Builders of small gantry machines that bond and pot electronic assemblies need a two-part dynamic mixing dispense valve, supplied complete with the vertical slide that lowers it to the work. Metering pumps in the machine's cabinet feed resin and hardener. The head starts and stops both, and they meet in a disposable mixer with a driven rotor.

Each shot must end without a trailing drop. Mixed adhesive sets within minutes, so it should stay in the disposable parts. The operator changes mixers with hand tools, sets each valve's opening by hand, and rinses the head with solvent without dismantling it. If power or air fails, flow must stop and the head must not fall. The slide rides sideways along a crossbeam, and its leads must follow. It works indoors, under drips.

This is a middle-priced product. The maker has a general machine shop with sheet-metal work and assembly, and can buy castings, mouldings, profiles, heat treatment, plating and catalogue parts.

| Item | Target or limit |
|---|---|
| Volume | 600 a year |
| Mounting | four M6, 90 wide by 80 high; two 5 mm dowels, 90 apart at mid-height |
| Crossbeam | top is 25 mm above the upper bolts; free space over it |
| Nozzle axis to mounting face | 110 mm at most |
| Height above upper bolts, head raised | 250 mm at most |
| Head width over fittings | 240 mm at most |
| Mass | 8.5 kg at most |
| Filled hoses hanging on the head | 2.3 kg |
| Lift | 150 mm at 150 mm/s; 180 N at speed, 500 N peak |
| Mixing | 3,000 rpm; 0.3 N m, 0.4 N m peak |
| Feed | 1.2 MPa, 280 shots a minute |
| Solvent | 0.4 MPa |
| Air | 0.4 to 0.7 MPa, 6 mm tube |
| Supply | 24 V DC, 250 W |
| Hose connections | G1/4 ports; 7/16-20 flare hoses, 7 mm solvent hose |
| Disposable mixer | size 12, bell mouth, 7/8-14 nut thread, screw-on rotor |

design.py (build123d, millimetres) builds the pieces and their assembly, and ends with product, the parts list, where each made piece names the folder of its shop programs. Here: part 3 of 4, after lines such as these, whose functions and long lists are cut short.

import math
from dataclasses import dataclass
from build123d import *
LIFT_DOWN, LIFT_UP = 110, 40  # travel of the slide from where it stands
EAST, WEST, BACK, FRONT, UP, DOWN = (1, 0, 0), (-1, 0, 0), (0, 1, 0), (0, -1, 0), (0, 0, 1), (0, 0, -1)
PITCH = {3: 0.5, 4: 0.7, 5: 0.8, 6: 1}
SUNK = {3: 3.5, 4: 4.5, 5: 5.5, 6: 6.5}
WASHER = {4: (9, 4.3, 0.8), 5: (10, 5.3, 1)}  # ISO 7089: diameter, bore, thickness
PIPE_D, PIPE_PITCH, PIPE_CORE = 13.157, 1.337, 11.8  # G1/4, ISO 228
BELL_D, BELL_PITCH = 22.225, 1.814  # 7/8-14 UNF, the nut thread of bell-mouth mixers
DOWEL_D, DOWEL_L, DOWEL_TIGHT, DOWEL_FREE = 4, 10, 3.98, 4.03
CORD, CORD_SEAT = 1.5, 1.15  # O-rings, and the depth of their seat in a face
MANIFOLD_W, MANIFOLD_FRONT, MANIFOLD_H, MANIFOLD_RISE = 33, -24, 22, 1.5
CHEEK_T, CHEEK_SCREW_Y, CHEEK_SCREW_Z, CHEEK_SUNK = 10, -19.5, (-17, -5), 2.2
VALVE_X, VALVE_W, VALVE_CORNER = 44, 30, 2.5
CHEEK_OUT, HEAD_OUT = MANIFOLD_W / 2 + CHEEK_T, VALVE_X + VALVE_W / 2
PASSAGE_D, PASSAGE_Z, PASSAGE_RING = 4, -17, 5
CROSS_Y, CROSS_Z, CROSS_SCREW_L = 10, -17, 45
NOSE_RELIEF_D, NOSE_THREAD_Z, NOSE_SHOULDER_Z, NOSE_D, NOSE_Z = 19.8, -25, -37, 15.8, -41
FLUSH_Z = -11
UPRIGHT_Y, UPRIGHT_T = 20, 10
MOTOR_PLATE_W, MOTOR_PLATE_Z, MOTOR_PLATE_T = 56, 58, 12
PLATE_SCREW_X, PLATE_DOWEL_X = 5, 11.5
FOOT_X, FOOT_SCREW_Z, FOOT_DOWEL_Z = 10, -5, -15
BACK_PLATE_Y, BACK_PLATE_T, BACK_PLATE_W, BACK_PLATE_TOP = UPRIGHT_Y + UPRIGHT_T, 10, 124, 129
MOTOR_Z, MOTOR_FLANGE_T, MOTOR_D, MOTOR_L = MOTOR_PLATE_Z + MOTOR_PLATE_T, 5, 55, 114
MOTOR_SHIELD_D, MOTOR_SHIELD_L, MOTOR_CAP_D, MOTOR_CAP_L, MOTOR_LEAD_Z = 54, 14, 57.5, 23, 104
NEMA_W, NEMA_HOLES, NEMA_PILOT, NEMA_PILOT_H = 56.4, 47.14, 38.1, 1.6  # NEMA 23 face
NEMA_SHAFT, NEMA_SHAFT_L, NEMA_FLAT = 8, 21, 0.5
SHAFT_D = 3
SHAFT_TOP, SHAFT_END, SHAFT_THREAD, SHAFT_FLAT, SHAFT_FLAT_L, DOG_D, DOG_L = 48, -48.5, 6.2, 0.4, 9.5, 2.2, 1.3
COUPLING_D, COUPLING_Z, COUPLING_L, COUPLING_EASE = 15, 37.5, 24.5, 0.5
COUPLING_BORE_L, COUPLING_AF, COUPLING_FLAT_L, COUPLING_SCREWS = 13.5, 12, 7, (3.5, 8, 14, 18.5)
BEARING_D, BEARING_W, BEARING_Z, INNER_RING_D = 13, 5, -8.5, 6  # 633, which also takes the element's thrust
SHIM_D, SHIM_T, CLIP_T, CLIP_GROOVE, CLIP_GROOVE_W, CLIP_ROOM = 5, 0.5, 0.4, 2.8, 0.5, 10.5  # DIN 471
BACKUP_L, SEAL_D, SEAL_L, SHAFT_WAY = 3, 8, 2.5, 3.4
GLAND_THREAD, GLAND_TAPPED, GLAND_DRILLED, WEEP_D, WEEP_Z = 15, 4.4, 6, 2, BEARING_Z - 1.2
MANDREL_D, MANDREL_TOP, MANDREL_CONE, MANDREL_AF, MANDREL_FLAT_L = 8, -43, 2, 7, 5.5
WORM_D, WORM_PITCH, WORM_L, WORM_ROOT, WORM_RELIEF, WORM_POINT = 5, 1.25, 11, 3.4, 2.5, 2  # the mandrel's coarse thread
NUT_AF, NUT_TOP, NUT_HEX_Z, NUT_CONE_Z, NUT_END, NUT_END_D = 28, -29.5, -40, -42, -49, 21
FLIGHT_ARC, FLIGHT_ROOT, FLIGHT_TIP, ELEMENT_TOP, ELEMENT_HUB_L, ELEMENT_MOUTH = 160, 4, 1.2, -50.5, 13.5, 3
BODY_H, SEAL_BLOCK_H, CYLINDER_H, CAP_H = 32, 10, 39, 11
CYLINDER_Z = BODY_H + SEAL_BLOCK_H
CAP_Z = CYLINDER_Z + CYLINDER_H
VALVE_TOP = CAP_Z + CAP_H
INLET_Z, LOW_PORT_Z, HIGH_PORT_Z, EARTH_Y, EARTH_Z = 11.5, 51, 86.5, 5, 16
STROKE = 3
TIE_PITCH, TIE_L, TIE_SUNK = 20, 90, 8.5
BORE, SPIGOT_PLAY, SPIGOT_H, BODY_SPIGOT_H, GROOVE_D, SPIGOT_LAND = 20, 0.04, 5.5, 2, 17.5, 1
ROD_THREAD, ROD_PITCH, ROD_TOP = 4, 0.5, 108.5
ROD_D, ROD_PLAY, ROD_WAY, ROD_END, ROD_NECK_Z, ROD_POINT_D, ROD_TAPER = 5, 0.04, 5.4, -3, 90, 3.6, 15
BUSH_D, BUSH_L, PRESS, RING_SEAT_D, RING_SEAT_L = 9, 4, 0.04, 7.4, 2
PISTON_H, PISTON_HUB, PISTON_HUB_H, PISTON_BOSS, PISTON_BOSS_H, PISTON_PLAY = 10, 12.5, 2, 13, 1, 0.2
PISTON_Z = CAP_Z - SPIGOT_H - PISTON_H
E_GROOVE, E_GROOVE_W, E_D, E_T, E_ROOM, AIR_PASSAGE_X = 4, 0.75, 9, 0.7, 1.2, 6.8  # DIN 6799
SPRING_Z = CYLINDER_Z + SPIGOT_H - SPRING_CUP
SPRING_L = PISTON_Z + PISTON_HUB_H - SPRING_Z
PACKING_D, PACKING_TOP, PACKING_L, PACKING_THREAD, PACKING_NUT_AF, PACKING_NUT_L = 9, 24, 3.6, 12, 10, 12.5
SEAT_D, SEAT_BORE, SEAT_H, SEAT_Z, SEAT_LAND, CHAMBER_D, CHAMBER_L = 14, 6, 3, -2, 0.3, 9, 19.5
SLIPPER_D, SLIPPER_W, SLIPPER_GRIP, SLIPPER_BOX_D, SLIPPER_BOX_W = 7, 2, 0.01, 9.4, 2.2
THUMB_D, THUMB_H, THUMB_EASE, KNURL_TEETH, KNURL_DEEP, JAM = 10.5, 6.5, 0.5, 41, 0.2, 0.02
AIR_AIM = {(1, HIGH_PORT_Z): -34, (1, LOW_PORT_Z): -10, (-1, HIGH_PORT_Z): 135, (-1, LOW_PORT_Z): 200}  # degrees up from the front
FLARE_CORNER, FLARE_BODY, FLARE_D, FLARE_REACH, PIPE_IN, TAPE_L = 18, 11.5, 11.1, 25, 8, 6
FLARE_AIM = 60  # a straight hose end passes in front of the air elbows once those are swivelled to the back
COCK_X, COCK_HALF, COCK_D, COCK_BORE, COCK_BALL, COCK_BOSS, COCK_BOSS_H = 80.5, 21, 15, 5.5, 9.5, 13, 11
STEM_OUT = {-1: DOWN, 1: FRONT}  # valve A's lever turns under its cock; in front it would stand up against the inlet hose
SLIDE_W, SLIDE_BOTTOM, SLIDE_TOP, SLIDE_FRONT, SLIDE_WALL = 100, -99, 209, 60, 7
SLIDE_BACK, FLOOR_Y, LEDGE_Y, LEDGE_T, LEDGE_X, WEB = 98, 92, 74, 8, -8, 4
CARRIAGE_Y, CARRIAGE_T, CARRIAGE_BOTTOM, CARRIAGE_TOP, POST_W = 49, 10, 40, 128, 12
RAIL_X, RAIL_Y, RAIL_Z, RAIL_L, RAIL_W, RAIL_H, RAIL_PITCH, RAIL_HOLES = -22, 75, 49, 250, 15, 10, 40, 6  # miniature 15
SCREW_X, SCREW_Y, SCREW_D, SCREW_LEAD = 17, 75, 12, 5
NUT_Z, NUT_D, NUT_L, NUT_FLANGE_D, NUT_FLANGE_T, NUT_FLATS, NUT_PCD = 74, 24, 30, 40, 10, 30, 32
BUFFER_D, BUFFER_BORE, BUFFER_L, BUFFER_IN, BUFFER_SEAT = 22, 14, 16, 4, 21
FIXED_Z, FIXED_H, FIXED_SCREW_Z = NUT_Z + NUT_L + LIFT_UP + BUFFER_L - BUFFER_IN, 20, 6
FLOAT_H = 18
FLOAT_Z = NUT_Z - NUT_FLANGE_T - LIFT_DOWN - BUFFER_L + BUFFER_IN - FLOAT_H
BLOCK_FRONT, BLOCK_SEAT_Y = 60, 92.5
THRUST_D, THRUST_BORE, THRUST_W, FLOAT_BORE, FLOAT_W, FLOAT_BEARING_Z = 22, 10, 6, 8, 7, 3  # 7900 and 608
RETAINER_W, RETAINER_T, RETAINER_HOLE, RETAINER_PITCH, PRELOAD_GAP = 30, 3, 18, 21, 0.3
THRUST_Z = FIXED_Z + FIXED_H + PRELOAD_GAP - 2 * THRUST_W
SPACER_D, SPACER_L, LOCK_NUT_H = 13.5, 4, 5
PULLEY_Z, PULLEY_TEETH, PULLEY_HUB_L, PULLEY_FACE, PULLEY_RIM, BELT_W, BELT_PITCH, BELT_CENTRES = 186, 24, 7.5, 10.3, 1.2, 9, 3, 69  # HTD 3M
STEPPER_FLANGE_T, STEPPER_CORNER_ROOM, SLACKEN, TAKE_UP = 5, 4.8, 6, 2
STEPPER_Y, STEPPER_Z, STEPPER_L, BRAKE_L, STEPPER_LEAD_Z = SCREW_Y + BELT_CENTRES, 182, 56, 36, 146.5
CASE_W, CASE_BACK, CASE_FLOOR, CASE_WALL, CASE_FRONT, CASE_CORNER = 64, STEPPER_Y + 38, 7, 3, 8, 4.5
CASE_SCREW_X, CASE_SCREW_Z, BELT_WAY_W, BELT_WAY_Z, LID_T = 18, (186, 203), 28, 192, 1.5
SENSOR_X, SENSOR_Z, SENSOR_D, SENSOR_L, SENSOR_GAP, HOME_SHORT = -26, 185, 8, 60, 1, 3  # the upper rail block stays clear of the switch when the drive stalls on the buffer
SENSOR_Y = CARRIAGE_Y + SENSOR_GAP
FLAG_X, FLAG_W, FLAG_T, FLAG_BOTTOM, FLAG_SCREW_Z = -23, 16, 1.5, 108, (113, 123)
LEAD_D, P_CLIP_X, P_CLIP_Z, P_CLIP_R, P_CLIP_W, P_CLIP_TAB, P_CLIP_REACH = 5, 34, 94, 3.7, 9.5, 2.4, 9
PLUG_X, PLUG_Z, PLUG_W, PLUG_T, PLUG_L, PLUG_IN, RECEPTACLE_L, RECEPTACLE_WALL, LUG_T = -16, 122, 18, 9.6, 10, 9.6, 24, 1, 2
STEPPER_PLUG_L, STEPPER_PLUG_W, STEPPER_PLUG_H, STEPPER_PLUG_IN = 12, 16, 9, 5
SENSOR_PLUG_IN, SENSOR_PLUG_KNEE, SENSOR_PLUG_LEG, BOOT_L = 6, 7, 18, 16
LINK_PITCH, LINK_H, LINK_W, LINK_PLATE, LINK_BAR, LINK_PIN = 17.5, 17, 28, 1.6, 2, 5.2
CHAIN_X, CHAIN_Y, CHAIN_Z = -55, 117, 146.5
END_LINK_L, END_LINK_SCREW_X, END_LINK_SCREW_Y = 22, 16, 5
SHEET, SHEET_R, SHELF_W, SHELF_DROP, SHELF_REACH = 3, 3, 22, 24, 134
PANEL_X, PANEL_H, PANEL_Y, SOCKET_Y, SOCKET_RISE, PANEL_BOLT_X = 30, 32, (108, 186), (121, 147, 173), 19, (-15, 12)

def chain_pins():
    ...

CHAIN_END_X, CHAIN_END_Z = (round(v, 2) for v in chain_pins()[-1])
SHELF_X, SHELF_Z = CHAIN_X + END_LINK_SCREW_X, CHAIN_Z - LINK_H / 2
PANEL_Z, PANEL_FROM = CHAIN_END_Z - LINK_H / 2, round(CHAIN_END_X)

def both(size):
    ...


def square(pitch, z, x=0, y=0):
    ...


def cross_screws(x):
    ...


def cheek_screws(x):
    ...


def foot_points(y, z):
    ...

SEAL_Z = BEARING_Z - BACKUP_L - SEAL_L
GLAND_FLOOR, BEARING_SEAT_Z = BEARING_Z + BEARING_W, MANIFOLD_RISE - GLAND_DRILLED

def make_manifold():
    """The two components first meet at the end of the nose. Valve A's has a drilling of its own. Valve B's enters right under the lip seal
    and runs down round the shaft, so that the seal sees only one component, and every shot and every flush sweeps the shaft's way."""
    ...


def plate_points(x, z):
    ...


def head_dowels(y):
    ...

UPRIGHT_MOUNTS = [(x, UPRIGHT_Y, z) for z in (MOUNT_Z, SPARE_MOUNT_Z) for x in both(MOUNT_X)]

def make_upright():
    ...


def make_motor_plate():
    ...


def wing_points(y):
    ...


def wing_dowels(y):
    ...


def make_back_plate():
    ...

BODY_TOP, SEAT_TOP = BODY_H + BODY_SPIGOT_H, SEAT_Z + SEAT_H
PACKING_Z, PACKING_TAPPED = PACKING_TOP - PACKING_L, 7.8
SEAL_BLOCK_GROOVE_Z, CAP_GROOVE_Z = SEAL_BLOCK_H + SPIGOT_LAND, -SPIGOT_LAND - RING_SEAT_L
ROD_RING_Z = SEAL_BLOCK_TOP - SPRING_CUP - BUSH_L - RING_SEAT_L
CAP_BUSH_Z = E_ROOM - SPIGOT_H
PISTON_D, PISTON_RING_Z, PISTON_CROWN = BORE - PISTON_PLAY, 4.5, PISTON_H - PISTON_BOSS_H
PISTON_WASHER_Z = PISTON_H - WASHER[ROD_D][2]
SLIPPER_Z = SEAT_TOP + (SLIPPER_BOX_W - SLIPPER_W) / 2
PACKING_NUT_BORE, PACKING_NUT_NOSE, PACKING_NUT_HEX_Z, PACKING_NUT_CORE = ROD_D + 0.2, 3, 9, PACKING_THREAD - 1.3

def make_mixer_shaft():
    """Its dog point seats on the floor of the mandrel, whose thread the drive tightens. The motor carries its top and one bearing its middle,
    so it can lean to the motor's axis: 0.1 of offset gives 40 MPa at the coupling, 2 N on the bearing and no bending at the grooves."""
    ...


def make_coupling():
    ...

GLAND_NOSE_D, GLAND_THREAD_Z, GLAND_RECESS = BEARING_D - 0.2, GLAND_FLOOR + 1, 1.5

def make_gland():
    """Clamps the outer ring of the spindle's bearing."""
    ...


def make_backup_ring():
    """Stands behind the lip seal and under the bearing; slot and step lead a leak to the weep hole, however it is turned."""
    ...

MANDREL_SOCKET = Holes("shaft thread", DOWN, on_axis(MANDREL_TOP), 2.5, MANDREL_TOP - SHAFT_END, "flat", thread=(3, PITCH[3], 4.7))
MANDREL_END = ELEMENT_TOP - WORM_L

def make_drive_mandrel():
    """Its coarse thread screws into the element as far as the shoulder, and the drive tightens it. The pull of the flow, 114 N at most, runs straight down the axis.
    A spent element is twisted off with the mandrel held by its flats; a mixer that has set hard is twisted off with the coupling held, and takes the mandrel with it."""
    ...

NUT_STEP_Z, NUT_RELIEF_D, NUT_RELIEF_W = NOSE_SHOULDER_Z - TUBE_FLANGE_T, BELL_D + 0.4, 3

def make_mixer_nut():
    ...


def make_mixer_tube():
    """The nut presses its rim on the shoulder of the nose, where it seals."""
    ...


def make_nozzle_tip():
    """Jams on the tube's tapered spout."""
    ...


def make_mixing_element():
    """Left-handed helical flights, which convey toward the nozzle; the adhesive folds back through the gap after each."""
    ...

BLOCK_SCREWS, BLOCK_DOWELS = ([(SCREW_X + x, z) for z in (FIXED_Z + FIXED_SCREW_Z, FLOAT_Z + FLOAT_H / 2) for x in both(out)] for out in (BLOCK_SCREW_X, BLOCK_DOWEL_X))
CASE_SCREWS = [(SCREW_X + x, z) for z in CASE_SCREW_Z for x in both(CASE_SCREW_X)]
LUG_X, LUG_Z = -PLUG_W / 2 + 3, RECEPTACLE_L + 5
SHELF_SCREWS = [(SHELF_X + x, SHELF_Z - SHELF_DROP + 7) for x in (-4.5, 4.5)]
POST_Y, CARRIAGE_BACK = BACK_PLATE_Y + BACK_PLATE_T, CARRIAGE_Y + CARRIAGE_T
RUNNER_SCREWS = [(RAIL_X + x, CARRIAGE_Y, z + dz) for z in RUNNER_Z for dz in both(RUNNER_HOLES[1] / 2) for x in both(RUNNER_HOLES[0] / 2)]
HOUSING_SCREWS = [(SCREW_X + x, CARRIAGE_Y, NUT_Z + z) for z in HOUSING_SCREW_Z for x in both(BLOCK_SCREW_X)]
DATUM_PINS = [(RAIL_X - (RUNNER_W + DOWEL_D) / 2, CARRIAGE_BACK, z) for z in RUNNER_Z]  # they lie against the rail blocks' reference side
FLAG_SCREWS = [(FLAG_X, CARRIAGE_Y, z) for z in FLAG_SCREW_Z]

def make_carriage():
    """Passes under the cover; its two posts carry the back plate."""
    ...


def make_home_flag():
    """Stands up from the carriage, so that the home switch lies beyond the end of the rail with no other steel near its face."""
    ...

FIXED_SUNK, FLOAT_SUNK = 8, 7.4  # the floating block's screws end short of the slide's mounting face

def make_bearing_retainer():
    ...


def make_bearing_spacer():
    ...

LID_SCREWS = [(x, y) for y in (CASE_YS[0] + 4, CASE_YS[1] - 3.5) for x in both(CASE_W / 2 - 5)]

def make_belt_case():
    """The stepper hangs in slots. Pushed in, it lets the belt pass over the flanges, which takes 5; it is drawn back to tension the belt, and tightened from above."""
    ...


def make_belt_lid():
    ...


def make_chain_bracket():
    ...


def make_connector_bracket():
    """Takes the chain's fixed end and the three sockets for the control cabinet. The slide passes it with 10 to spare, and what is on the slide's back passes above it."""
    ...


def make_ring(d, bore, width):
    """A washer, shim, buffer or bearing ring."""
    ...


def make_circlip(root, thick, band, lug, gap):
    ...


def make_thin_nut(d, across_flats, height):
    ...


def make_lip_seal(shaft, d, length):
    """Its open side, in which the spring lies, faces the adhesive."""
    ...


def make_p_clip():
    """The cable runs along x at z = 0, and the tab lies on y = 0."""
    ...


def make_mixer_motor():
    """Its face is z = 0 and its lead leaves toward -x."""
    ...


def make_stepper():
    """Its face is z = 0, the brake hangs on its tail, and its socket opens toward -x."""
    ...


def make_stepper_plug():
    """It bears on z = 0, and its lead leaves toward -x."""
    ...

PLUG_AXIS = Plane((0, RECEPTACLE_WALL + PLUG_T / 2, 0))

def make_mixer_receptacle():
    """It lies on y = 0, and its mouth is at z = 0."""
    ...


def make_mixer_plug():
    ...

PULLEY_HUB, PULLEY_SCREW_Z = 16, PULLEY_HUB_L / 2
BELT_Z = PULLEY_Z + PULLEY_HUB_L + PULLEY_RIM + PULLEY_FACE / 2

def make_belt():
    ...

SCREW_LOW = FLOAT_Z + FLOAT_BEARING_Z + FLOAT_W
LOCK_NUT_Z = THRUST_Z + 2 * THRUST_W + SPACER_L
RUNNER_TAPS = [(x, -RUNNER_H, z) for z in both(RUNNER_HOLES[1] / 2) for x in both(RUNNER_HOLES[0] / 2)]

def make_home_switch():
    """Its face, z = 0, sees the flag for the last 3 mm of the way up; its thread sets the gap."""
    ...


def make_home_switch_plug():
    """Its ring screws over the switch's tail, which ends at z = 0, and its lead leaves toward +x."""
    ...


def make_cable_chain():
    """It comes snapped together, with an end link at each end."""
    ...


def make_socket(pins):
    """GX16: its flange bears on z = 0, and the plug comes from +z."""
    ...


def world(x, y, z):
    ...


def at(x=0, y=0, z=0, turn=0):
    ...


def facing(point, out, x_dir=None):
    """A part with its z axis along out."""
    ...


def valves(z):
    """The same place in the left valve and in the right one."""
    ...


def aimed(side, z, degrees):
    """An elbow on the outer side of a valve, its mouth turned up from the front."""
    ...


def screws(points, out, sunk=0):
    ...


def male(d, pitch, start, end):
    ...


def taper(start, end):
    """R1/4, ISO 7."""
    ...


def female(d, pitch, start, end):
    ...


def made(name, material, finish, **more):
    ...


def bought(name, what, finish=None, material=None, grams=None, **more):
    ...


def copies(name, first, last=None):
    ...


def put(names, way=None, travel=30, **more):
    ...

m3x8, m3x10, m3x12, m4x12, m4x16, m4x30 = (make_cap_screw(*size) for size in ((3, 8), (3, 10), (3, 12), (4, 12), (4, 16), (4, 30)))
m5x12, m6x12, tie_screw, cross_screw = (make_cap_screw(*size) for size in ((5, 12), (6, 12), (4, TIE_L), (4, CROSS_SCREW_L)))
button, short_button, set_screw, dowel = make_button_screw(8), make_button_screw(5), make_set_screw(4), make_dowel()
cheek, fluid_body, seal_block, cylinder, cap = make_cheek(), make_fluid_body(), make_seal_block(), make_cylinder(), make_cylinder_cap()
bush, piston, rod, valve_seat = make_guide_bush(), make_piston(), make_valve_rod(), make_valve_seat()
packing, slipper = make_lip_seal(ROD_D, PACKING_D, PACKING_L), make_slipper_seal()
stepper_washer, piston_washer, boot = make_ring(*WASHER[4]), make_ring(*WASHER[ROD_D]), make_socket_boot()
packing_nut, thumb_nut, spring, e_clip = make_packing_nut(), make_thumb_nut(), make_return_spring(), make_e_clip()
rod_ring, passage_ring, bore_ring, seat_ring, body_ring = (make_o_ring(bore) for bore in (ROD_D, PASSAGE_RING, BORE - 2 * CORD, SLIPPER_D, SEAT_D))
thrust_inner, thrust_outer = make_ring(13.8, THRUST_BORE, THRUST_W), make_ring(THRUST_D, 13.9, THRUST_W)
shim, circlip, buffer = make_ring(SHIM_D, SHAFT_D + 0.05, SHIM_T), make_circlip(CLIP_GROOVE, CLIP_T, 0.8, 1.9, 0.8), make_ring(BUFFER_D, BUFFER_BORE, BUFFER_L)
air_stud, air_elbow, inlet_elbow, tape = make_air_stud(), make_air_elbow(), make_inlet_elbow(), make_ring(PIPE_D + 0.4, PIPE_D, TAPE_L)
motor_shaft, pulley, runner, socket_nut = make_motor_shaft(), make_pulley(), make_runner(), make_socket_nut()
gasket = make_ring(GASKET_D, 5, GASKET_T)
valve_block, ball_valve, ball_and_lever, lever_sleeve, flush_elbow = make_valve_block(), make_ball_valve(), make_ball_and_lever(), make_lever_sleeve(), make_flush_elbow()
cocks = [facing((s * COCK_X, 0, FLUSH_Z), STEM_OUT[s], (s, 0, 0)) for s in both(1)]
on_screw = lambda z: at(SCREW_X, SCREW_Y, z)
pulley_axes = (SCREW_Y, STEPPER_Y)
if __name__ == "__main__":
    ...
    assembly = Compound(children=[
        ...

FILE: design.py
        *[p * m4x30 for pair, sunk in ((BLOCK_SCREWS[:2], FIXED_SUNK), (BLOCK_SCREWS[2:], FLOAT_SUNK)) for p in screws([(x, BLOCK_FRONT, z) for x, z in pair], FRONT, sunk)],  # Bearing block screw
        *[on_screw(z) * buffer for z in (FIXED_Z + BUFFER_IN - BUFFER_L, FLOAT_Z + FLOAT_H - BUFFER_IN)],  # Buffer
        *[on_screw(THRUST_Z + k * THRUST_W) * thrust_inner for k in range(2)],  # Thrust bearing inner ring
        *[on_screw(THRUST_Z + k * THRUST_W) * thrust_outer for k in range(2)],  # Thrust bearing outer ring
        on_screw(THRUST_Z + 2 * THRUST_W) * make_bearing_retainer(),  # Bearing retainer-1
        *[p * m3x8 for p in screws(square(RETAINER_PITCH, THRUST_Z + 2 * THRUST_W + RETAINER_T, SCREW_X, SCREW_Y), UP)],  # Retainer screw
        on_screw(THRUST_Z + 2 * THRUST_W) * make_bearing_spacer(),  # Bearing spacer-1
        on_screw(LOCK_NUT_Z) * make_thin_nut(THRUST_BORE, 16, LOCK_NUT_H),  # Bearing lock nut, thread lock-1
        on_screw(SCREW_LOW - FLOAT_W) * make_ring(12.5, FLOAT_BORE, FLOAT_W),  # Floating bearing inner ring-1
        on_screw(SCREW_LOW - FLOAT_W) * make_ring(THRUST_D, 12.6, FLOAT_W),  # Floating bearing outer ring-1
        on_screw(SCREW_LOW - FLOAT_W - 0.9) * make_circlip(7.6, 0.8, 1.5, 3.2, 1.8),  # Screw circlip-1
        *[at(SCREW_X, y, PULLEY_Z) * pulley for y in pulley_axes],  # Pulley
        *[facing((SCREW_X + NEMA_FLAT - NEMA_SHAFT / 2 - 4, y, PULLEY_Z + PULLEY_SCREW_Z), WEST) * set_screw for y in pulley_axes],  # Pulley set screw, thread lock
        on_screw(BELT_Z) * make_belt(),  # Timing belt-1
        at(SCREW_X, STEPPER_Y, STEPPER_Z) * make_belt_case(),  # Belt case-1
        *[p * m4x12 for p in screws([(x, FLOOR_Y, z) for x, z in CASE_SCREWS], FRONT)],  # Belt case screw
        at(SCREW_X, STEPPER_Y, SLIDE_TOP) * make_belt_lid(),  # Belt lid-1
        *[p * button for p in screws([(SCREW_X + x, STEPPER_Y + y, SLIDE_TOP + LID_T) for x, y in LID_SCREWS], UP)],  # Lid screw
        at(SCREW_X, STEPPER_Y, STEPPER_Z) * make_stepper(),  # Stepper motor-1
        facing((SCREW_X, STEPPER_Y, STEPPER_Z), DOWN, EAST) * motor_shaft,  # Stepper shaft-1
        *[p * stepper_washer for p in screws(square(NEMA_HOLES, STEPPER_Z + CASE_FLOOR, SCREW_X, STEPPER_Y), UP)],  # Stepper washer
        *[p * m4x16 for p in screws(square(NEMA_HOLES, STEPPER_Z + CASE_FLOOR + WASHER[4][2], SCREW_X, STEPPER_Y), UP)],  # Stepper screw, thread lock
        facing((SCREW_X - NEMA_W / 2, STEPPER_Y, STEPPER_LEAD_Z), WEST, BACK) * make_stepper_plug(),  # Stepper plug-1
        facing((SENSOR_X, SENSOR_Y, SENSOR_Z), BACK) * make_home_switch(),  # Home switch-1
        facing((SENSOR_X, SLIDE_BACK, SENSOR_Z), BACK, EAST) * make_thin_nut(SENSOR_D, 13, 4),  # Home switch nut-1
        facing((SENSOR_X, SENSOR_Y + SENSOR_L, SENSOR_Z), BACK, DOWN) * make_home_switch_plug(),  # Home switch plug-1
        at(PLUG_X, SLIDE_BACK, PLUG_Z) * make_mixer_receptacle(),  # Mixer receptacle-1
        at(PLUG_X, SLIDE_BACK, PLUG_Z) * make_mixer_plug(),  # Mixer plug-1
        facing((PLUG_X + LUG_X, SLIDE_BACK + LUG_T, PLUG_Z + LUG_Z), BACK) * button,  # Receptacle screw, thread lock-1
        at(P_CLIP_X, SLIDE_BACK, P_CLIP_Z) * make_p_clip(),  # Cable clip-1
        facing((P_CLIP_X, SLIDE_BACK + P_CLIP_TAB, P_CLIP_Z - P_CLIP_REACH), BACK) * button,  # Clip screw, thread lock-1
        at(SHELF_X, SLIDE_BACK, SHELF_Z) * make_chain_bracket(),  # Chain bracket-1
        *[p * button for p in screws([(x, SLIDE_BACK + SHEET, z) for x, z in SHELF_SCREWS], BACK)],  # Bracket screw
        at(y=CHAIN_Y) * make_cable_chain(),  # Cable chain-1
        *[p * short_button for p in screws([(x + END_LINK_SCREW_X, CHAIN_Y + y, z + LINK_BAR) for x, z in ((CHAIN_X, SHELF_Z), (CHAIN_END_X, PANEL_Z)) for y in both(END_LINK_SCREW_Y)], UP)],  # Chain screw, thread lock
        at(z=PANEL_Z) * make_connector_bracket(),  # Connector bracket-1
        facing((PANEL_X, SOCKET_Y[0], PANEL_Z + SOCKET_RISE), EAST) * make_socket(3),  # Mixer socket-1
        facing((PANEL_X, SOCKET_Y[1], PANEL_Z + SOCKET_RISE), EAST) * make_socket(8),  # Signal socket-1
        facing((PANEL_X, SOCKET_Y[2], PANEL_Z + SOCKET_RISE), EAST) * make_socket(6),  # Stepper socket-1
        *[facing((PANEL_X + SHEET, y, PANEL_Z + SOCKET_RISE), EAST) * socket_nut for y in SOCKET_Y],  # Socket nut
        *[facing((PANEL_X, y, PANEL_Z + SOCKET_RISE), EAST) * boot for y in SOCKET_Y],  # Socket boot
        at() * make_carriage(),  # Carriage-1
        *[p * m3x10 for p in screws(RUNNER_SCREWS, FRONT, SUNK[3])],  # Rail block screw
        *[p * m4x12 for p in screws(HOUSING_SCREWS, FRONT, SUNK[4])],  # Nut housing screw
        facing((FLAG_X, CARRIAGE_Y, 0), FRONT, EAST) * make_home_flag(),  # Home flag-1
        *[p * button for p in screws(FLAG_SCREWS, FRONT, -FLAG_T)],  # Flag screw, thread lock
        at(y=BACK_PLATE_Y) * make_back_plate(),  # Back plate-1
        *[p * m4x16 for p in screws(wing_points(BACK_PLATE_Y), FRONT, SUNK[4])],  # Back plate screw
        at() * make_upright(),  # Upright-1
        *[p * m6x12 for p in screws(UPRIGHT_MOUNTS[:2], FRONT, SUNK[6])],  # Head screw, thread lock
        at(z=MOTOR_PLATE_Z) * make_motor_plate(),  # Motor plate-1
        *[p * m4x16 for p in screws(plate_points(PLATE_SCREW_X, MOTOR_Z), UP, SUNK[4])],  # Motor plate screw
        *[p * dowel for p in screws(foot_points(UPRIGHT_Y, FOOT_DOWEL_Z), BACK, DOWEL_L / 2) + screws(plate_points(PLATE_DOWEL_X, MOTOR_PLATE_Z), UP, DOWEL_L / 2)],  # Dowel
        *[p * dowel for p in screws(head_dowels(BACK_PLATE_Y), BACK, DOWEL_L / 2)],  # Head dowel
        *[p * dowel for p in screws(wing_dowels(POST_Y) + DATUM_PINS, BACK, DOWEL_L / 2)],  # Carriage dowel
        *[p * dowel for p in screws([(x, BLOCK_SEAT_Y, z) for x, z in BLOCK_DOWELS], BACK, DOWEL_L / 2)],  # Bearing block dowel
        at() * make_manifold(),  # Manifold-1
        *[p * m5x12 for p in screws(foot_points(BACK_PLATE_Y, FOOT_SCREW_Z), BACK, SUNK[5])],  # Manifold screw
        *[at(x) * cheek for x in both(CHEEK_OUT - CHEEK_T / 2)],  # Manifold cheek
        *[p * m3x12 for s in both(1) for p in screws(cheek_screws(s * CHEEK_OUT), (s, 0, 0), CHEEK_SUNK)],  # Cheek screw
        *[facing((s * x, 0, PASSAGE_Z), EAST) * passage_ring for s in both(1) for x in ((MANIFOLD_W + CORD_SEAT) / 2, CHEEK_OUT - CORD_SEAT / 2)],  # Passage O-ring
        *[p * valve_block for p in valves(0)],  # Valve block
        *[p * cross_screw for s in both(1) for p in screws(cross_screws(s * HEAD_OUT), (s, 0, 0), SUNK[4])],  # Cross screw
        at(z=MOTOR_Z) * make_mixer_motor(),  # Mixer motor-1
        at(z=MOTOR_Z) * motor_shaft,  # Mixer motor shaft-1
        *[p * m4x12 for p in screws(square(NEMA_HOLES, MOTOR_Z + MOTOR_FLANGE_T), UP)],  # Motor screw, thread lock
        at(z=COUPLING_Z) * make_coupling(),  # Coupling-1
        *[facing((flat - 4, 0, COUPLING_Z + z), WEST) * set_screw for z, flat in zip(COUPLING_SCREWS, [SHAFT_FLAT - SHAFT_D / 2] * 2 + [NEMA_FLAT - NEMA_SHAFT / 2] * 2)],  # Coupling set screw, thread lock
        at() * make_mixer_shaft(),  # Mixer shaft-1
        at(z=BEARING_Z) * make_ring(INNER_RING_D, SHAFT_D, BEARING_W),  # Spindle bearing inner ring-1
        at(z=BEARING_Z) * make_ring(BEARING_D, INNER_RING_D + 0.1, BEARING_W),  # Spindle bearing outer ring-1
        *[at(z=z) * shim for z in (BEARING_Z - SHIM_T, GLAND_FLOOR)],  # Shim
        *[at(z=z) * circlip for z in (BEARING_Z - SHIM_T - CLIP_T, GLAND_FLOOR + SHIM_T)],  # Shaft circlip
        at() * make_gland(),  # Gland-1
        at(z=BEARING_Z - BACKUP_L) * make_backup_ring(),  # Backup ring-1
        at(z=SEAL_Z) * make_lip_seal(SHAFT_D, SEAL_D, SEAL_L),  # Rotary lip seal-1
        at() * make_drive_mandrel(),  # Drive mandrel-1
        at() * make_mixing_element(),  # Mixing element-1
        at() * make_mixer_tube(),  # Mixer tube-1
        at() * make_mixer_nut(),  # Mixer nut-1
        at() * make_nozzle_tip(),  # Nozzle tip-1
        *[p * fluid_body for p in valves(0)],  # Fluid body
        *[p * seal_block for p in valves(BODY_H)],  # Seal block
        *[p * cylinder for p in valves(CYLINDER_Z)],  # Air cylinder
        *[p * cap for p in valves(CAP_Z)],  # Cylinder cap
        *[p * tie_screw for x in both(VALVE_X) for p in screws(square(TIE_PITCH, VALVE_TOP, x), UP, TIE_SUNK)],  # Tie screw
        *[p * valve_seat for p in valves(SEAT_Z)],  # Valve seat
        *[p * slipper for p in valves(SLIPPER_Z)],  # Slipper seal
        *[p * seat_ring for p in valves(SLIPPER_Z + SLIPPER_W / 2)],  # Seat O-ring
        *[p * body_ring for p in valves(-CORD_SEAT / 2)],  # Body O-ring
        *[p * packing for p in valves(PACKING_Z)],  # Packing lip seal
        *[p * packing_nut for p in valves(PACKING_TOP)],  # Packing nut
        *[p * bush for z in (SPRING_Z - BUSH_L, CAP_Z + CAP_BUSH_Z) for p in valves(z)],  # Guide bush
        *[p * rod_ring for z in (BODY_H + ROD_RING_Z, CAP_Z + CAP_BUSH_Z + BUSH_L, PISTON_Z + PISTON_WASHER_Z - RING_SEAT_L) for p in valves(z + RING_SEAT_L / 2)],  # Rod O-ring
        *[p * bore_ring for z in (BODY_H + SEAL_BLOCK_GROOVE_Z, CAP_Z + CAP_GROOVE_Z) for p in valves(z + RING_SEAT_L / 2)],  # Cylinder O-ring
        *[p * spring for p in valves(SPRING_Z)],  # Return spring
        *[p * rod for p in valves(0)],  # Valve rod
        *[p * piston for p in valves(PISTON_Z)],  # Piston
        *[p * bore_ring for p in valves(PISTON_Z + PISTON_RING_Z + RING_SEAT_L / 2)],  # Piston O-ring

        *[p * e_clip for z in (PISTON_Z - E_T, PISTON_Z + PISTON_H) for p in valves(z)],  # Piston clip
        *[p * piston_washer for p in valves(PISTON_Z + PISTON_WASHER_Z)],  # Piston washer
        *[p * thumb_nut for p in valves(VALVE_TOP + STROKE)],  # Stroke nut
        *[p * thumb_nut for p in valves(VALVE_TOP + STROKE + THUMB_H - JAM)],  # Lock nut
        *[aimed(side, z, aim) * air_stud for (side, z), aim in AIR_AIM.items()],  # Air elbow stud
        *[aimed(side, z, aim) * air_elbow for (side, z), aim in AIR_AIM.items()],  # Air elbow body
        *[aimed(side, z, aim) * Pos(0, 0, -0.05) * gasket for (side, z), aim in AIR_AIM.items()],  # Air elbow gasket
        *[aimed(side, INLET_Z, FLARE_AIM) * inlet_elbow for side in both(1)],  # Inlet elbow
        *[aimed(side, INLET_Z, FLARE_AIM) * tape for side in both(1)],  # Thread tape
        *[p * ball_valve for p in cocks],  # Ball valve body
        *[p * ball_and_lever for p in cocks],  # Ball valve lever
        *[p * lever_sleeve for p in cocks],  # Ball valve sleeve
        *[facing((s * (COCK_X + COCK_HALF), 0, FLUSH_Z), (s, 0, 0), BACK) * flush_elbow for s in both(1)],  # Flush elbow
    ])

    AL, STAINLESS, GOLD, SILVER, BRIGHT, BLACK = "aluminium 6061-T6", "stainless steel 303", "#c9a112 anodised aluminium", "anodised aluminium", "stainless steel", "black plastic"
    MIXER_MOTOR = "brushless DC motor 57 with Hall sensors, 24 V 100 W, 0.32 N m, 3000 rpm"
    STEPPER = "NEMA stepper motor 23, 56 x 56, flange tapped M4, D shaft 8, 1.2 N m, 2.8 A, with spring-applied brake 1 N m, 24 V"
    RAIL = "profile rail and carriage miniature 15, standard, 250 long, 4.61 kN"
    BALL_SCREW = "ball screw and nut 12 x 5, thread 230 long, 6.5 kN"
    THRUST = "angular contact ball bearing 7900, 10 x 22 x 6"
    SPINDLE_BEARING = "deep groove ball bearing 633-2Z, 3 x 13 x 5"
    AIR_ELBOW = "one-touch air elbow PL6-M5, long neck, for 6 mm tube, 10 bar"
    CONNECTOR = "wire-to-wire connector, 8 pins at 4.2 pitch, keyed and latched, 9 A, receptacle with screw lug"
    COCK = "ball valve R1/4 male to G1/4 female, short lever of 33 mm, DN 6, 16 bar"
    pieces = {
        **made("Slide body", "aluminium 6063-T6", SILVER), **made("Slide cover", "aluminium 6063-T6", SILVER),
        **made("Top plate", AL, GOLD), **made("Bottom plate", AL, GOLD), **made("Back plate", AL, GOLD),
        **made("Carriage", AL, SILVER), **made("Nut housing", AL, SILVER),
        **made("Fixed bearing block", AL, SILVER), **made("Floating bearing block", AL, SILVER),
        **made("Bearing retainer", "mild steel S235", "zinc steel"), **made("Bearing spacer", STAINLESS, BRIGHT),
        **made("Belt case", AL, SILVER), **made("Belt lid", "aluminium 5052-H32", SILVER),
        **made("Chain bracket", "steel DC01", "zinc steel"), **made("Connector bracket", "steel DC01", "zinc steel"), **made("Home flag", "steel DC01", "zinc steel"),
        **made("Upright", AL, SILVER), **made("Motor plate", AL, SILVER), **made("Manifold cheek", AL, SILVER),
        **made("Valve block", AL, SILVER),
        **made("Manifold", STAINLESS, BRIGHT, threads=[male(BELL_D, BELL_PITCH, (0, 0, NOSE_SHOULDER_Z), (0, 0, NOSE_THREAD_Z)), female(GLAND_THREAD, 1, (0, 0, MANIFOLD_RISE), (0, 0, MANIFOLD_RISE - GLAND_TAPPED))]),
        **made("Coupling", "brass C360", "brass"),
        **made("Mixer shaft", "stainless steel 420", "ground steel", threads=[male(3, 0.5, (0, 0, SHAFT_END + DOG_L), (0, 0, SHAFT_END + SHAFT_THREAD))]),
        **made("Gland", STAINLESS, BRIGHT, threads=[male(GLAND_THREAD, 1, (0, 0, GLAND_THREAD_Z), (0, 0, MANIFOLD_RISE))]),
        **made("Backup ring", "phosphor bronze", "bronze"),
        **made("Drive mandrel", STAINLESS, BRIGHT, threads=[female(3, 0.5, (0, 0, MANDREL_TOP), (0, 0, MANDREL_TOP - MANDREL_SOCKET.thread[2])),
                                                            male(WORM_D, WORM_PITCH, (0, 0, MANDREL_END), (0, 0, ELEMENT_TOP - WORM_RELIEF))]),
        **bought("Mixing element", "rotor of a disposable dynamic mixer, size 12, 16 helical flights, screw-on", "#d8283c plastic", "acetal (POM)",
                 threads=[female(WORM_D, WORM_PITCH, (0, 0, ELEMENT_TOP - ELEMENT_MOUTH), (0, 0, MANDREL_END - 1))]),
        **bought("Mixer tube", "bell-mouth tube of a disposable dynamic mixer, size 12, for a 7/8-14 nut", "clear", "PP"),
        **bought("Nozzle tip", "disposable ribbed dispensing tip, taper fit, 2 bore", "#12352a plastic", "PP"),
        **made("Mixer nut", STAINLESS, BRIGHT, threads=[female(BELL_D, BELL_PITCH, (0, 0, NUT_TOP), (0, 0, NUT_STEP_Z + NUT_RELIEF_W))]),
        **made("Fluid body", STAINLESS, BRIGHT, threads=[female(PACKING_THREAD, 1, (0, 0, BODY_TOP), (0, 0, BODY_TOP - PACKING_TAPPED))]),
        **made("Seal block", AL, GOLD), **made("Air cylinder", AL, GOLD), **made("Cylinder cap", AL, GOLD),
        **made("Valve seat", "PTFE", "white plastic"), **made("Guide bush", "phosphor bronze", "bronze"), **made("Piston", AL, "aluminium"),
        **made("Packing nut", STAINLESS, BRIGHT, threads=[male(PACKING_THREAD, 1, (0, 0, PACKING_NUT_NOSE), (0, 0, PACKING_NUT_HEX_Z))]),
        **made("Return spring", "spring steel", "steel"),
        **made("Valve rod", "stainless steel 420", "ground steel", threads=[male(ROD_THREAD, ROD_PITCH, (0, 0, VALVE_TOP), (0, 0, ROD_TOP))]),
        **{name: {"folder": "thumb_nut", "material": STAINLESS, "finish": BRIGHT, "threads": [female(ROD_THREAD, ROD_PITCH, (0, 0, 0), (0, 0, THUMB_H))]} for name in ("Stroke nut", "Lock nut")},
        **{name: {"bought": f"ISO4762 M{size}", "finish": finish} for finish, sizes in {
            BRIGHT: {"End plate screw": "4x12", "Belt case screw": "4x12", "Stepper screw, thread lock": "4x16", "Motor screw, thread lock": "4x12", "Motor plate screw": "4x16", "Manifold screw": "5x12",
                     "Cheek screw": "3x12", "Cross screw": f"4x{CROSS_SCREW_L}", "Tie screw": f"4x{TIE_L}"},
            "blackened steel": {"Rail screw": "3x12", "Rail block screw": "3x10", "Retainer screw": "3x8", "Nut screw": "4x16", "Nut housing screw": "4x12",
                                "Bearing block screw": "4x30", "Back plate screw": "4x16", "Head screw, thread lock": "6x12"}}.items() for name, size in sizes.items()},
        **{name: {"bought": "ISO7380 M3x8", "finish": BRIGHT} for name in ("Cover screw", "Lid screw", "Bracket screw", "Clip screw, thread lock", "Receptacle screw, thread lock", "Flag screw, thread lock")},
        **{name: {"bought": "ISO4026 M3x4"} for name in ("Pulley set screw, thread lock", "Coupling set screw, thread lock")},
        **bought("Chain screw, thread lock", "ISO7380 M3x5", BRIGHT), **bought("Stepper washer", "ISO7089 M4", BRIGHT), **bought("Piston washer", f"ISO7089 M{ROD_D}", BRIGHT),
        **{name: {"bought": f"ISO2338 {DOWEL_D}x{DOWEL_L}"} for name in ("Dowel", "Head dowel", "Carriage dowel", "Bearing block dowel")},
        **bought("Bearing lock nut, thread lock", "ISO4035 M10x1"), **bought("Piston clip", f"DIN6799 {E_GROOVE}", flexible=True),
        **bought("Shaft circlip", "shaft circlip DIN 471 3 x 0.4, groove 2.8 x 0.5", "blackened steel", "spring steel", flexible=True),
        **bought("Screw circlip", "shaft circlip DIN 471 8 x 0.8, groove 7.6 x 0.9", "blackened steel", "spring steel", flexible=True),
        **bought("Shim", "shim ring 3 x 5 x 0.5, steel", "steel", "steel"),
        **{f"{name} {ring} ring": {"bought": what, "material": "bearing steel", "finish": "ground steel"} for ring in ("inner", "outer")
           for name, what in (("Spindle bearing", SPINDLE_BEARING), ("Floating bearing", "BEARING 608"), ("Thrust bearing", THRUST))},
        **{f"{name} O-ring": {"bought": f"ORING {bore:g}x{CORD}", "material": f"rubber {grade}", "finish": "black rubber"}
           for name, bore, grade in (("Rod", ROD_D, "NBR"), ("Piston", BORE - 2 * CORD, "NBR"), ("Cylinder", BORE - 2 * CORD, "NBR"),
                                     ("Passage", PASSAGE_RING, "FFKM"), ("Seat", SLIPPER_D, "FFKM"), ("Body", SEAT_D, "FFKM"))},  # FFKM bears amines and ketones
        **bought("Rotary lip seal", "spring-energised rotary lip seal 3 x 8 x 2.5, filled PTFE, 20 bar", "grey plastic", "PTFE", 0.2, flexible=True),
        **bought("Packing lip seal", "spring-energised rod lip seal 5 x 9 x 3.6, filled PTFE, 50 bar", "grey plastic", "PTFE", 0.3, flexible=True),
        **bought("Slipper seal", "slipper ring 5 x 7 x 2 of an O-ring energised rod seal, filled PTFE, 50 bar", "grey plastic", "PTFE", flexible=True),
        **bought("Buffer", "rubber buffer ring 22 x 14 x 16", "black rubber", "rubber NBR", 4),
        **bought("Profile rail", RAIL, "ground steel", "bearing steel", 265),
        **bought("Rail block", RAIL, "ground steel", "bearing steel", 59, threads=[female(3, 0.5, (x, y, z), (x, y + 4, z)) for x, y, z in RUNNER_TAPS]),
        **bought("Ball screw", BALL_SCREW, "bright steel", "bearing steel", 215, threads=[male(THRUST_BORE, 1, (0, 0, LOCK_NUT_Z - 2), (0, 0, PULLEY_Z))]),
        **bought("Ball nut", BALL_SCREW, "grey steel", "bearing steel", 137),
        **bought("Pulley", "timing pulley HTD 3M, 24 teeth, 9 mm belt, bore 8", "aluminium", "aluminium 6061", 14,
                 threads=[female(3, 0.5, (-PULLEY_HUB / 2, 0, PULLEY_SCREW_Z), (-NEMA_SHAFT / 2, 0, PULLEY_SCREW_Z))]),
        **bought("Timing belt", "timing belt HTD 3M, 3 mm pitch, 9 wide, endless, 210 long, 70 teeth", "black rubber", "rubber", 4, flexible=True),
        **bought("Stepper motor", STEPPER, "black paint", "laminated steel", 930, threads=[female(4, PITCH[4], (x, y, 0), (x, y, -STEPPER_FLANGE_T)) for x, y, _ in square(NEMA_HOLES, 0)]),
        **bought("Stepper shaft", STEPPER, "ground steel", "steel", 16),
        **bought("Mixer motor", MIXER_MOTOR, "black paint", "laminated steel", 1030), **bought("Mixer motor shaft", MIXER_MOTOR, "ground steel", "steel", 16),
        **bought("Home switch", "inductive proximity home switch M8 x 1 x 60, flush, 2 mm, 24 V NPN, 3 pins", "nickel", "brass", 16, threads=[male(SENSOR_D, 1, (0, 0, 0), (0, 0, SENSOR_L))]),
        **bought("Home switch nut", "ISO4035 M8x1"), **bought("Cable clip", "P-clip for 5 mm cable, 9.5 wide, hole 3.4", BLACK, "PA6"),
        **bought("Home switch plug", "angled M8 sensor plug, 3 pins, 4 A, moulded on its lead", BLACK, "TPU", 4, threads=[female(SENSOR_D, 1, (0, 0, -SENSOR_PLUG_IN), (0, 0, 0))]),
        **bought("Stepper plug", "motor plug with side entry, 6 pins, keyed, friction lock, 5 A", BLACK, "PA6", 3),
        **bought("Mixer plug", CONNECTOR, "white plastic", "PA6", 3), **bought("Mixer receptacle", CONNECTOR, "white plastic", "PA6", 4),
        **bought("Socket boot", "rubber boot for the tails of a 16 mm panel socket", "black rubber", "rubber NBR"),
        **bought("Cable chain", "cable chain 13 x 20, bars snap open, bend radius 28, 16 links and 2 end links", "#23292b plastic", "PA6-GF30"),
        **{f"{name} socket": {"bought": f"GX aviation connector, 16 mm panel socket, {pins} pins, 125 V, {amps} A", "finish": "nickel", "material": "zinc alloy", "grams": 12,
                              "threads": [male(16, 1, (0, 0, 0), (0, 0, 11.5))]} for name, pins, amps in (("Mixer", 3, 7), ("Signal", 8, 5), ("Stepper", 6, 5))},
        **bought("Socket nut", "hex lock nut M16x1, 18 across flats, 2 high", "nickel", "brass", 1.4, threads=[female(16, 1, (0, 0, 0), (0, 0, 2))]),
        **bought("Air elbow stud", AIR_ELBOW, "nickel", "brass", 3, threads=[male(5, 0.8, (0, 0, 0), (0, 0, -4))]), **bought("Air elbow body", AIR_ELBOW, BLACK, "PBT", 4),
        **bought("Air elbow gasket", AIR_ELBOW, "black rubber", "rubber NBR"),
        **bought("Inlet elbow", "elbow fitting R1/4 to 7/16-20 flare, brass, 60 bar", "brass", "brass", 28, threads=[taper((0, 0, TAPE_L), (0, 0, -PIPE_IN))]),
        **bought("Flush elbow", "compact hose tail elbow R1/4 x 7 mm, brass, 16 bar", "brass", "brass", 18, threads=[taper((0, 0, 0), (0, 0, -PIPE_IN))]),
        **bought("Thread tape", "PTFE thread sealing tape, 12 x 0.1", "white plastic", "PTFE", 0.1, flexible=True),
        **bought("Ball valve body", COCK, "brass", "brass", 55, threads=[taper((1 - COCK_HALF, 0, 0), (HEAD_OUT - COCK_X - PIPE_IN, 0, 0)), female(PIPE_D, PIPE_PITCH, (COCK_HALF, 0, 0), (COCK_HALF - PIPE_IN - 2, 0, 0))]),
        **bought("Ball valve lever", COCK, "chrome", "steel", 11), **bought("Ball valve sleeve", COCK, "#1450b4 plastic", "PVC", 1),
    }

    def valve_rod(k):
        return [f"Valve rod-{k}", f"Piston-{k}", f"Piston O-ring-{k}", f"Rod O-ring-{k + 4}", f"Piston clip-{k}", f"Piston clip-{k + 2}", f"Piston washer-{k}"]

    def valve_steps(k, side):
        """One valve, built aside; its inlet elbow is screwed in now, as it could not turn past the flush cock. The air side's O-rings go in greased. The cap is held down on the spring until the tie screws are in."""
        return [
            {"group": f"seal block {k}", "steps": [put(f"Seal block-{k}"), put(f"Rod O-ring-{k}", UP), put(f"Guide bush-{k}", UP), put(f"Cylinder O-ring-{k}", UP)]},
            {"group": f"cap {k}", "steps": [put(f"Cylinder cap-{k}"), put(f"Rod O-ring-{k + 2}", DOWN), put(f"Guide bush-{k + 2}", DOWN), put(f"Cylinder O-ring-{k + 2}", DOWN)]},
            {"group": f"piston {k}", "steps": [put(f"Piston-{k}"), put(f"Piston O-ring-{k}", UP)]},
            {"group": f"rod {k}", "steps": [put(f"Valve rod-{k}"), put(f"Piston clip-{k}", (-side, 0, 0), 10), put(f"@piston {k}", UP, 50), put(f"Rod O-ring-{k + 4}", UP, 50),
                                            put(f"Piston washer-{k}", UP, 50), put(f"Piston clip-{k + 2}", (-side, 0, 0), 10)]},
            {"group": f"valve {k}", "steps": [
                put(f"Fluid body-{k}"), put(f"Packing lip seal-{k}", UP), put(f"Packing nut-{k}", UP), put(f"@seal block {k}", UP), put(f"Air cylinder-{k}", UP), put(f"Return spring-{k}", UP, 45),
                put(f"@rod {k}", UP, 95), put(f"@cap {k}", UP, 40), put(f"Stroke nut-{k}", UP), put(f"Lock nut-{k}", UP),
                put(f"Seat O-ring-{k}", DOWN), put(f"Slipper seal-{k}", DOWN), put(f"Valve seat-{k}", DOWN), put(f"Inlet elbow-{k}", (side, 0, 0)), put(f"Thread tape-{k}", in_place="wound")]},
        ]

    def cable(d, *points):
        return {"d": d, "finish": "black rubber", "through": [[body, world(*point), *way] for body, point, *way in points]}

    def through_chain(y):
        pins = chain_pins()
        return [("frame", (CHAIN_X + 12, y, CHAIN_Z), WEST), *[("frame", ((a[0] + b[0]) / 2, y, (a[1] + b[1]) / 2)) for a, b in zip(pins, pins[1:])], ("frame", (CHAIN_END_X + END_LINK_L, y, CHAIN_END_Z), EAST)]

    def socket_tail(k, rise=0):
        return "frame", (PANEL_X - 12, SOCKET_Y[k], PANEL_Z + SOCKET_RISE + rise), EAST

    VALVES = ((1, "A", -1), (2, "B", 1))
    PLUG_Y, LOOP_R = SLIDE_BACK + PLUG_AXIS.origin.Y, 3 * LEAD_D
    TURNS = 360 * STROKE / ROD_PITCH
    product = {
        "name": "Two-part dynamic mixing dispense valve on a vertical slide",
        "yearly": 600,
        "pieces": pieces,
        "bodies": {
            "frame": ["Slide body-1"],
            "head": [c for name, count in {
                "Carriage": 1, "Rail block": 2, "Rail block screw": 8, "Ball nut": 1, "Nut housing": 1, "Nut screw": 4, "Nut housing screw": 4, "Back plate": 1, "Back plate screw": 4,
                "Carriage dowel": 4, "Head dowel": 2, "Home flag": 1, "Flag screw, thread lock": 2, "Cheek screw": 4,
                "Upright": 1, "Head screw, thread lock": 2, "Motor plate": 1, "Motor plate screw": 2, "Dowel": 4, "Manifold": 1, "Manifold screw": 2, "Manifold cheek": 2, "Passage O-ring": 4,
                "Valve block": 2, "Cross screw": 4, "Mixer motor": 1, "Motor screw, thread lock": 4, "Spindle bearing outer ring": 1, "Gland": 1, "Backup ring": 1, "Rotary lip seal": 1,
                "Mixer tube": 1, "Mixer nut": 1, "Nozzle tip": 1, "Fluid body": 2, "Seal block": 2, "Air cylinder": 2, "Cylinder cap": 2, "Tie screw": 8, "Valve seat": 2,
                "Seat O-ring": 2, "Body O-ring": 2, "Slipper seal": 2, "Packing lip seal": 2, "Packing nut": 2, "Guide bush": 4, "Rod O-ring": 4, "Cylinder O-ring": 4, "Return spring": 2, "Air elbow stud": 4, "Air elbow body": 4, "Air elbow gasket": 4,
                "Inlet elbow": 2, "Thread tape": 2, "Ball valve body": 2, "Flush elbow": 2}.items() for c in copies(name, count)],
            "ball screw": ["Ball screw-1", *copies("Thrust bearing inner ring", 2), "Bearing spacer-1", "Bearing lock nut, thread lock-1", "Floating bearing inner ring-1", "Screw circlip-1", "Pulley-1", "Pulley set screw, thread lock-1"],
            "stepper rotor": ["Stepper shaft-1", "Pulley-2", "Pulley set screw, thread lock-2"],
            "spindle": ["Mixer shaft-1", "Mixer motor shaft-1", "Coupling-1", *copies("Coupling set screw, thread lock", 4), "Spindle bearing inner ring-1", *copies("Shim", 2),
                        *copies("Shaft circlip", 2), "Drive mandrel-1", "Mixing element-1"],
            **{f"rod {v}": valve_rod(k) for k, v, _ in VALVES},
            **{f"stroke nut {v}": [f"Stroke nut-{k}"] for k, v, _ in VALVES},
            **{f"lock nut {v}": [f"Lock nut-{k}"] for k, v, _ in VALVES},
            **{f"flush lever {v}": [f"Ball valve lever-{k}", f"Ball valve sleeve-{k}"] for k, v, _ in VALVES},
        },
        "joins": [
            *[[f"Guide bush-{k + n}", f"{host}-{k}", "press"] for k, *_ in VALVES for n, host in ((0, "Seal block"), (2, "Cylinder cap"))],
            *[[f"Dowel-{k}", "Upright-1", "press"] for k in range(1, 5)],
            *[[dowel, host, "press"] for dowels, host in ((copies("Head dowel", 2), "Back plate-1"), (copies("Carriage dowel", 4), "Carriage-1"), (copies("Bearing block dowel", 2), "Fixed bearing block-1"),
                                                          (copies("Bearing block dowel", 3, 4), "Floating bearing block-1")) for dowel in dowels],
            ["Nozzle tip-1", "Mixer tube-1", "press"], ["Stepper plug-1", "Stepper motor-1", "press"],
            *[[f"Socket boot-{k}", f"{name} socket-1", "press"] for k, name in enumerate(("Mixer", "Signal", "Stepper"), 1)],
            ["Buffer-1", "Fixed bearing block-1", "press"], ["Buffer-2", "Floating bearing block-1", "press"],
            *[[f"Ball valve sleeve-{k}", f"Ball valve lever-{k}", "press"] for k, *_ in VALVES],
            *[[f"Air elbow body-{k}", f"Air elbow stud-{k}", "press"] for k in range(1, 5)],  # as sold, the body is captive on its stud and swivels stiffly
            *[[f"Thread tape-{k}", f"Inlet elbow-{k}", "linked"] for k, *_ in VALVES],
        ],
        "joints": [
            {"name": "lift", "type": "slide", "on": "frame", "moves": "head", "at": world(RAIL_X, RAIL_Y, NUT_Z), "axis": UP, "range": [-LIFT_DOWN, LIFT_UP]},
            {"name": "screw", "type": "hinge", "on": "frame", "moves": "ball screw", "at": world(SCREW_X, SCREW_Y, THRUST_Z), "axis": UP},
            {"name": "stepper", "type": "hinge", "on": "frame", "moves": "stepper rotor", "at": world(SCREW_X, STEPPER_Y, STEPPER_Z), "axis": UP},
            {"name": "mixer", "type": "hinge", "on": "head", "moves": "spindle", "at": world(0, 0, BEARING_Z), "axis": DOWN},
            *[{"name": f"valve {v}", "type": "slide", "on": "head", "moves": f"rod {v}", "at": world(s * VALVE_X, 0, PISTON_Z), "axis": DOWN, "range": [0, STROKE]} for k, v, s in VALVES],
            *[{"name": f"lock {v}", "type": "screw", "on": f"rod {v}", "moves": f"lock nut {v}", "at": world(s * VALVE_X, 0, ROD_TOP), "axis": UP, "pitch": ROD_PITCH, "range": [0, 360 * (THUMB_H + 1) / ROD_PITCH],
               "comes_out": True, "holds_by": [f"Lock nut-{k}", f"Stroke nut-{k}"]} for k, v, s in VALVES],
            *[{"name": f"stroke {v}", "type": "screw", "on": f"rod {v}", "moves": f"stroke nut {v}", "at": world(s * VALVE_X, 0, ROD_TOP), "axis": UP, "pitch": ROD_PITCH, "range": [-TURNS, 0],
               "after": {f"lock {v}": 180}, "holds_by": [f"Lock nut-{k}", f"Stroke nut-{k}"]} for k, v, s in VALVES],
            *[{"name": f"flush {v}", "type": "hinge", "on": "head", "moves": f"flush lever {v}", "at": world(s * COCK_X, 0, FLUSH_Z), "axis": STEM_OUT[s], "range": [0, 90],
               "holds_by": [f"Ball valve lever-{k}", f"Ball valve body-{k}"]} for k, v, s in VALVES],
        ],
        "stops": [
            {"joint": "lift", "at": LIFT_UP, "between": ["Ball nut-1", "Buffer-1"]}, {"joint": "lift", "at": -LIFT_DOWN, "between": ["Ball nut-1", "Buffer-2"]},
            *[{"joint": f"valve {v}", "at": 0, "between": [f"Piston-{k}", f"Cylinder cap-{k}"]} for k, v, _ in VALVES],
            *[{"joint": f"valve {v}", "at": STROKE, "between": [f"Stroke nut-{k}", f"Cylinder cap-{k}"]} for k, v, _ in VALVES],
            *[{"joint": f"flush {v}", "at": end, "between": [f"Ball valve lever-{k}", f"Ball valve body-{k}"]} for k, v, _ in VALVES for end in (0, 90)],
        ],
        "couples": [
            {"follows": "screw", "drive": "lift", "ratio": -360 / SCREW_LEAD, "between": ["Ball screw-1", "Ball nut-1"], "unit": True},
            {"follows": "stepper", "drive": "screw", "between": ["Pulley-2", "Pulley-1"], "belt": "Timing belt-1"},
        ],
        "springs": [{"copy": f"Return spring-{k}", "from": ["head", world(s * VALVE_X, 0, SPRING_Z)], "to": [f"rod {v}", world(s * VALVE_X, 0, SPRING_Z + SPRING_L)]} for k, v, s in VALVES],
        "drives": [
            # On 24 V the stepper keeps about 0.17 N m at 1,800 rpm, and 0.5 N m below 900 rpm.
            {"joint": "lift", "by": ["Stepper motor-1", "Stepper shaft-1"], "rated": 180, "peak": 500, "speed": 150, "brake": True},
            {"joint": "mixer", "by": ["Mixer motor-1", "Mixer motor shaft-1"], "rated": 0.3, "peak": 0.4, "speed": 18000},
            # 295 mm2 of piston at 0.4 and at 0.7 MPa; 280 cycles a minute. The seals drag with about 33 N.
            # Without air the spring (52 N shut, 61 open) shuts the valve at any feed pressure; opening fully at 12 bar takes 61 + 25 of drag + 23 on the rod = 109 N.
            *[{"joint": f"valve {v}", "by": [f"Air cylinder-{k}", f"Piston-{k}"], "rated": 118, "peak": 206, "speed": 100} for k, v, _ in VALVES],
        ],
        "tools": [{"on": "Manifold-1", "at": world(0, 0, NOSE_Z), "payload_kg": 2.3}],
        # Supply: 24 V DC, 250 W, from the machine's cabinet, which holds the drivers and a fuse for each branch, and whose stop button cuts that rail. The slide is earthed by its bolts.
        #   Mixer motor: three phases (5.5 A, 6.9 at peak, 0.75 mm2, on a brushless driver that limits at 7 A; fuse 8 A) and five Hall cores (5 V, 20 mA, limited by that driver)
        #     to the mixer plug; from its receptacle the phases go to the mixer socket, and the Hall cores branch off to the signal socket.
        #   Stepper: two phases (2.8 A, 0.5 mm2, on a chopper driver; fuse 4 A) and its brake (24 V, 0.3 A, from a relay output; fuse 1 A); 6 cores from its plug to the stepper socket.
        #   Home switch: 24 V, 15 mA, 0.14 mm2 (fuse 0.5 A), to the controller's home input; 3 cores from its plug to the signal socket.
        #   Both air cylinders: 0.4 to 0.7 MPa through 6 mm tubes of equal length, from one 5/2 solenoid valve in the cabinet that shuts them when it has no current.
        #   Both flush cocks: solvent at 0.4 MPa from one 7 mm hose through a tee, with a non-return valve in each branch.
        # Plugs, leads, sockets and boots are one harness, made on the bench and laid into the opened chain. All three leads are tied to both end links of the chain
        "cables": [
            # From the motor to the clip this lead is a free loop of 385 mm, of which the lift needs 250; its points stay where it lies
            cable(LEAD_D, ("head", (-MOTOR_CAP_D / 2 - 2, 0, MOTOR_Z + MOTOR_LEAD_Z), WEST), ("head", (-50, 12, 186)), ("frame", (-57, 36, 206)), ("frame", (-49, 58, 222)), ("frame", (-26, 66, 221)),
                  ("frame", (-2, 52, 221)), ("frame", (14, 37, 218)), ("frame", (30, 24, 199)), ("frame", (46, 23, 171)), ("frame", (62, 24, 150)), ("frame", (77, 35, 140)),
                  ("frame", (78, 50, 126)), ("frame", (69, 70, 110)), ("frame", (59, 97, 97)), *[("frame", (P_CLIP_X + x, SLIDE_BACK + P_CLIP_R, P_CLIP_Z), WEST) for x in both(P_CLIP_W / 2)[::-1]],
                  ("frame", (PLUG_X + 18, PLUG_Y, P_CLIP_Z), WEST), ("frame", (PLUG_X, PLUG_Y, PLUG_Z - PLUG_L), UP)),
            cable(LEAD_D, ("frame", (PLUG_X, PLUG_Y, PLUG_Z + RECEPTACLE_L), UP), ("frame", (PLUG_X, PLUG_Y, CHAIN_Z + LOOP_R), UP), ("frame", (PLUG_X + LOOP_R, PLUG_Y + 2, CHAIN_Z + 2 * LOOP_R), EAST),
                  ("frame", (PLUG_X + 2 * LOOP_R, PLUG_Y + 5, CHAIN_Z + LOOP_R), DOWN), ("frame", (PLUG_X + LOOP_R, CHAIN_Y - 4.5, CHAIN_Z), WEST), ("frame", (PLUG_X - 12, CHAIN_Y - 4.5, CHAIN_Z), WEST),
                  *through_chain(CHAIN_Y - 6), socket_tail(0)),
            cable(2.5, ("frame", (CHAIN_END_X + END_LINK_L + 8, CHAIN_Y - 6, CHAIN_END_Z + 3), EAST), socket_tail(1, 1.5)),
            cable(3, ("frame", (SENSOR_X, SENSOR_Y + SENSOR_L + SENSOR_PLUG_KNEE, SENSOR_Z - SENSOR_PLUG_LEG), DOWN), *through_chain(CHAIN_Y), socket_tail(1, -1.5)),
            cable(LEAD_D, ("frame", (SCREW_X - NEMA_W / 2 - STEPPER_PLUG_L / 2, STEPPER_Y - STEPPER_PLUG_W / 2, STEPPER_LEAD_Z), FRONT), *through_chain(CHAIN_Y + 7.5),
                  ("frame", (-5, 149, PANEL_Z + 14), BACK), socket_tail(2)),
        ],
        "order": [
            put("Slide body-1"), put("Profile rail-1", FRONT), put(copies("Rail screw", 6), FRONT), put(copies("Rail block", 2), UP, 180),
            {"group": "fixed end", "steps": [put("Fixed bearing block-1"), put(copies("Bearing block dowel", 2), BACK), put("Buffer-1", DOWN)]},
            {"group": "floating end", "steps": [put("Floating bearing block-1"), put(copies("Bearing block dowel", 3, 4), BACK), put("Buffer-2", UP)]},
            {"group": "screw", "steps": [
                put(["Ball screw-1", "Ball nut-1"]), put("Nut housing-1", UP, 140), put(copies("Nut screw", 4), DOWN), put("@fixed end", UP, 70),
                *[put([f"Thrust bearing {ring} ring-{k}" for ring in ("inner", "outer")], UP, 50) for k in (1, 2)],
                put("Bearing retainer-1", UP, 40), put(copies("Retainer screw", 4), UP), put("Bearing spacer-1", UP, 40), put("Bearing lock nut, thread lock-1", UP), put("Pulley-1", UP), put("Pulley set screw, thread lock-1", WEST),
                put("@floating end", DOWN, 40), put(["Floating bearing inner ring-1", "Floating bearing outer ring-1"], DOWN), put("Screw circlip-1", DOWN)]},
            put("@screw", FRONT, 50), put(copies("Bearing block screw", 4), FRONT, 40),
            put("Belt case-1", BACK), put(copies("Belt case screw", 4), FRONT, 40),
            {"group": "stepper", "steps": [put(["Stepper motor-1", "Stepper shaft-1"]), put("Pulley-2", UP), put("Pulley set screw, thread lock-2", WEST)]},
            put("@stepper", DOWN), put(copies("Stepper washer", 4), UP), put(copies("Stepper screw, thread lock", 4), UP, 40),
            put("Timing belt-1", in_place="wound"),  # laid slack over both pulleys with the stepper pushed in along its slots; then it is tensioned and the four screws are tightened
            put("Belt lid-1", UP), put(copies("Lid screw", 4), UP), put("Home switch-1", BACK, 35), put("Home switch nut-1", BACK),
            {"group": "carriage", "steps": [put("Carriage-1"), put(copies("Carriage dowel", 2), FRONT), put(copies("Carriage dowel", 3, 4), BACK),
                                            put("Home flag-1", FRONT), put(copies("Flag screw, thread lock", 2), FRONT)]},
            put("@carriage", FRONT), put(copies("Rail block screw", 8), FRONT),
            put(copies("Nut housing screw", 4), FRONT),  # tightened with the nut run up to the fixed bearing, which lines it up
            put("Top plate-1", UP), put(copies("End plate screw", 3), UP), put("Bottom plate-1", DOWN), put(copies("End plate screw", 4, 6), DOWN),
            put("Slide cover-1", FRONT), put(copies("Cover screw", 4), FRONT), put("Back plate-1", FRONT), put(copies("Back plate screw", 4), FRONT), put(copies("Head dowel", 2), FRONT),
            {"group": "spindle", "steps": [
                put("Mixer shaft-1"), put("Shaft circlip-1", DOWN, 40), put("Shim-1", UP, 70), put(["Spindle bearing inner ring-1", "Spindle bearing outer ring-1"], UP, 70),
                put("Shim-2", UP, 60), put("Shaft circlip-2", UP, 60)]},
            *[step for k, _, side in VALVES for step in valve_steps(k, side)],
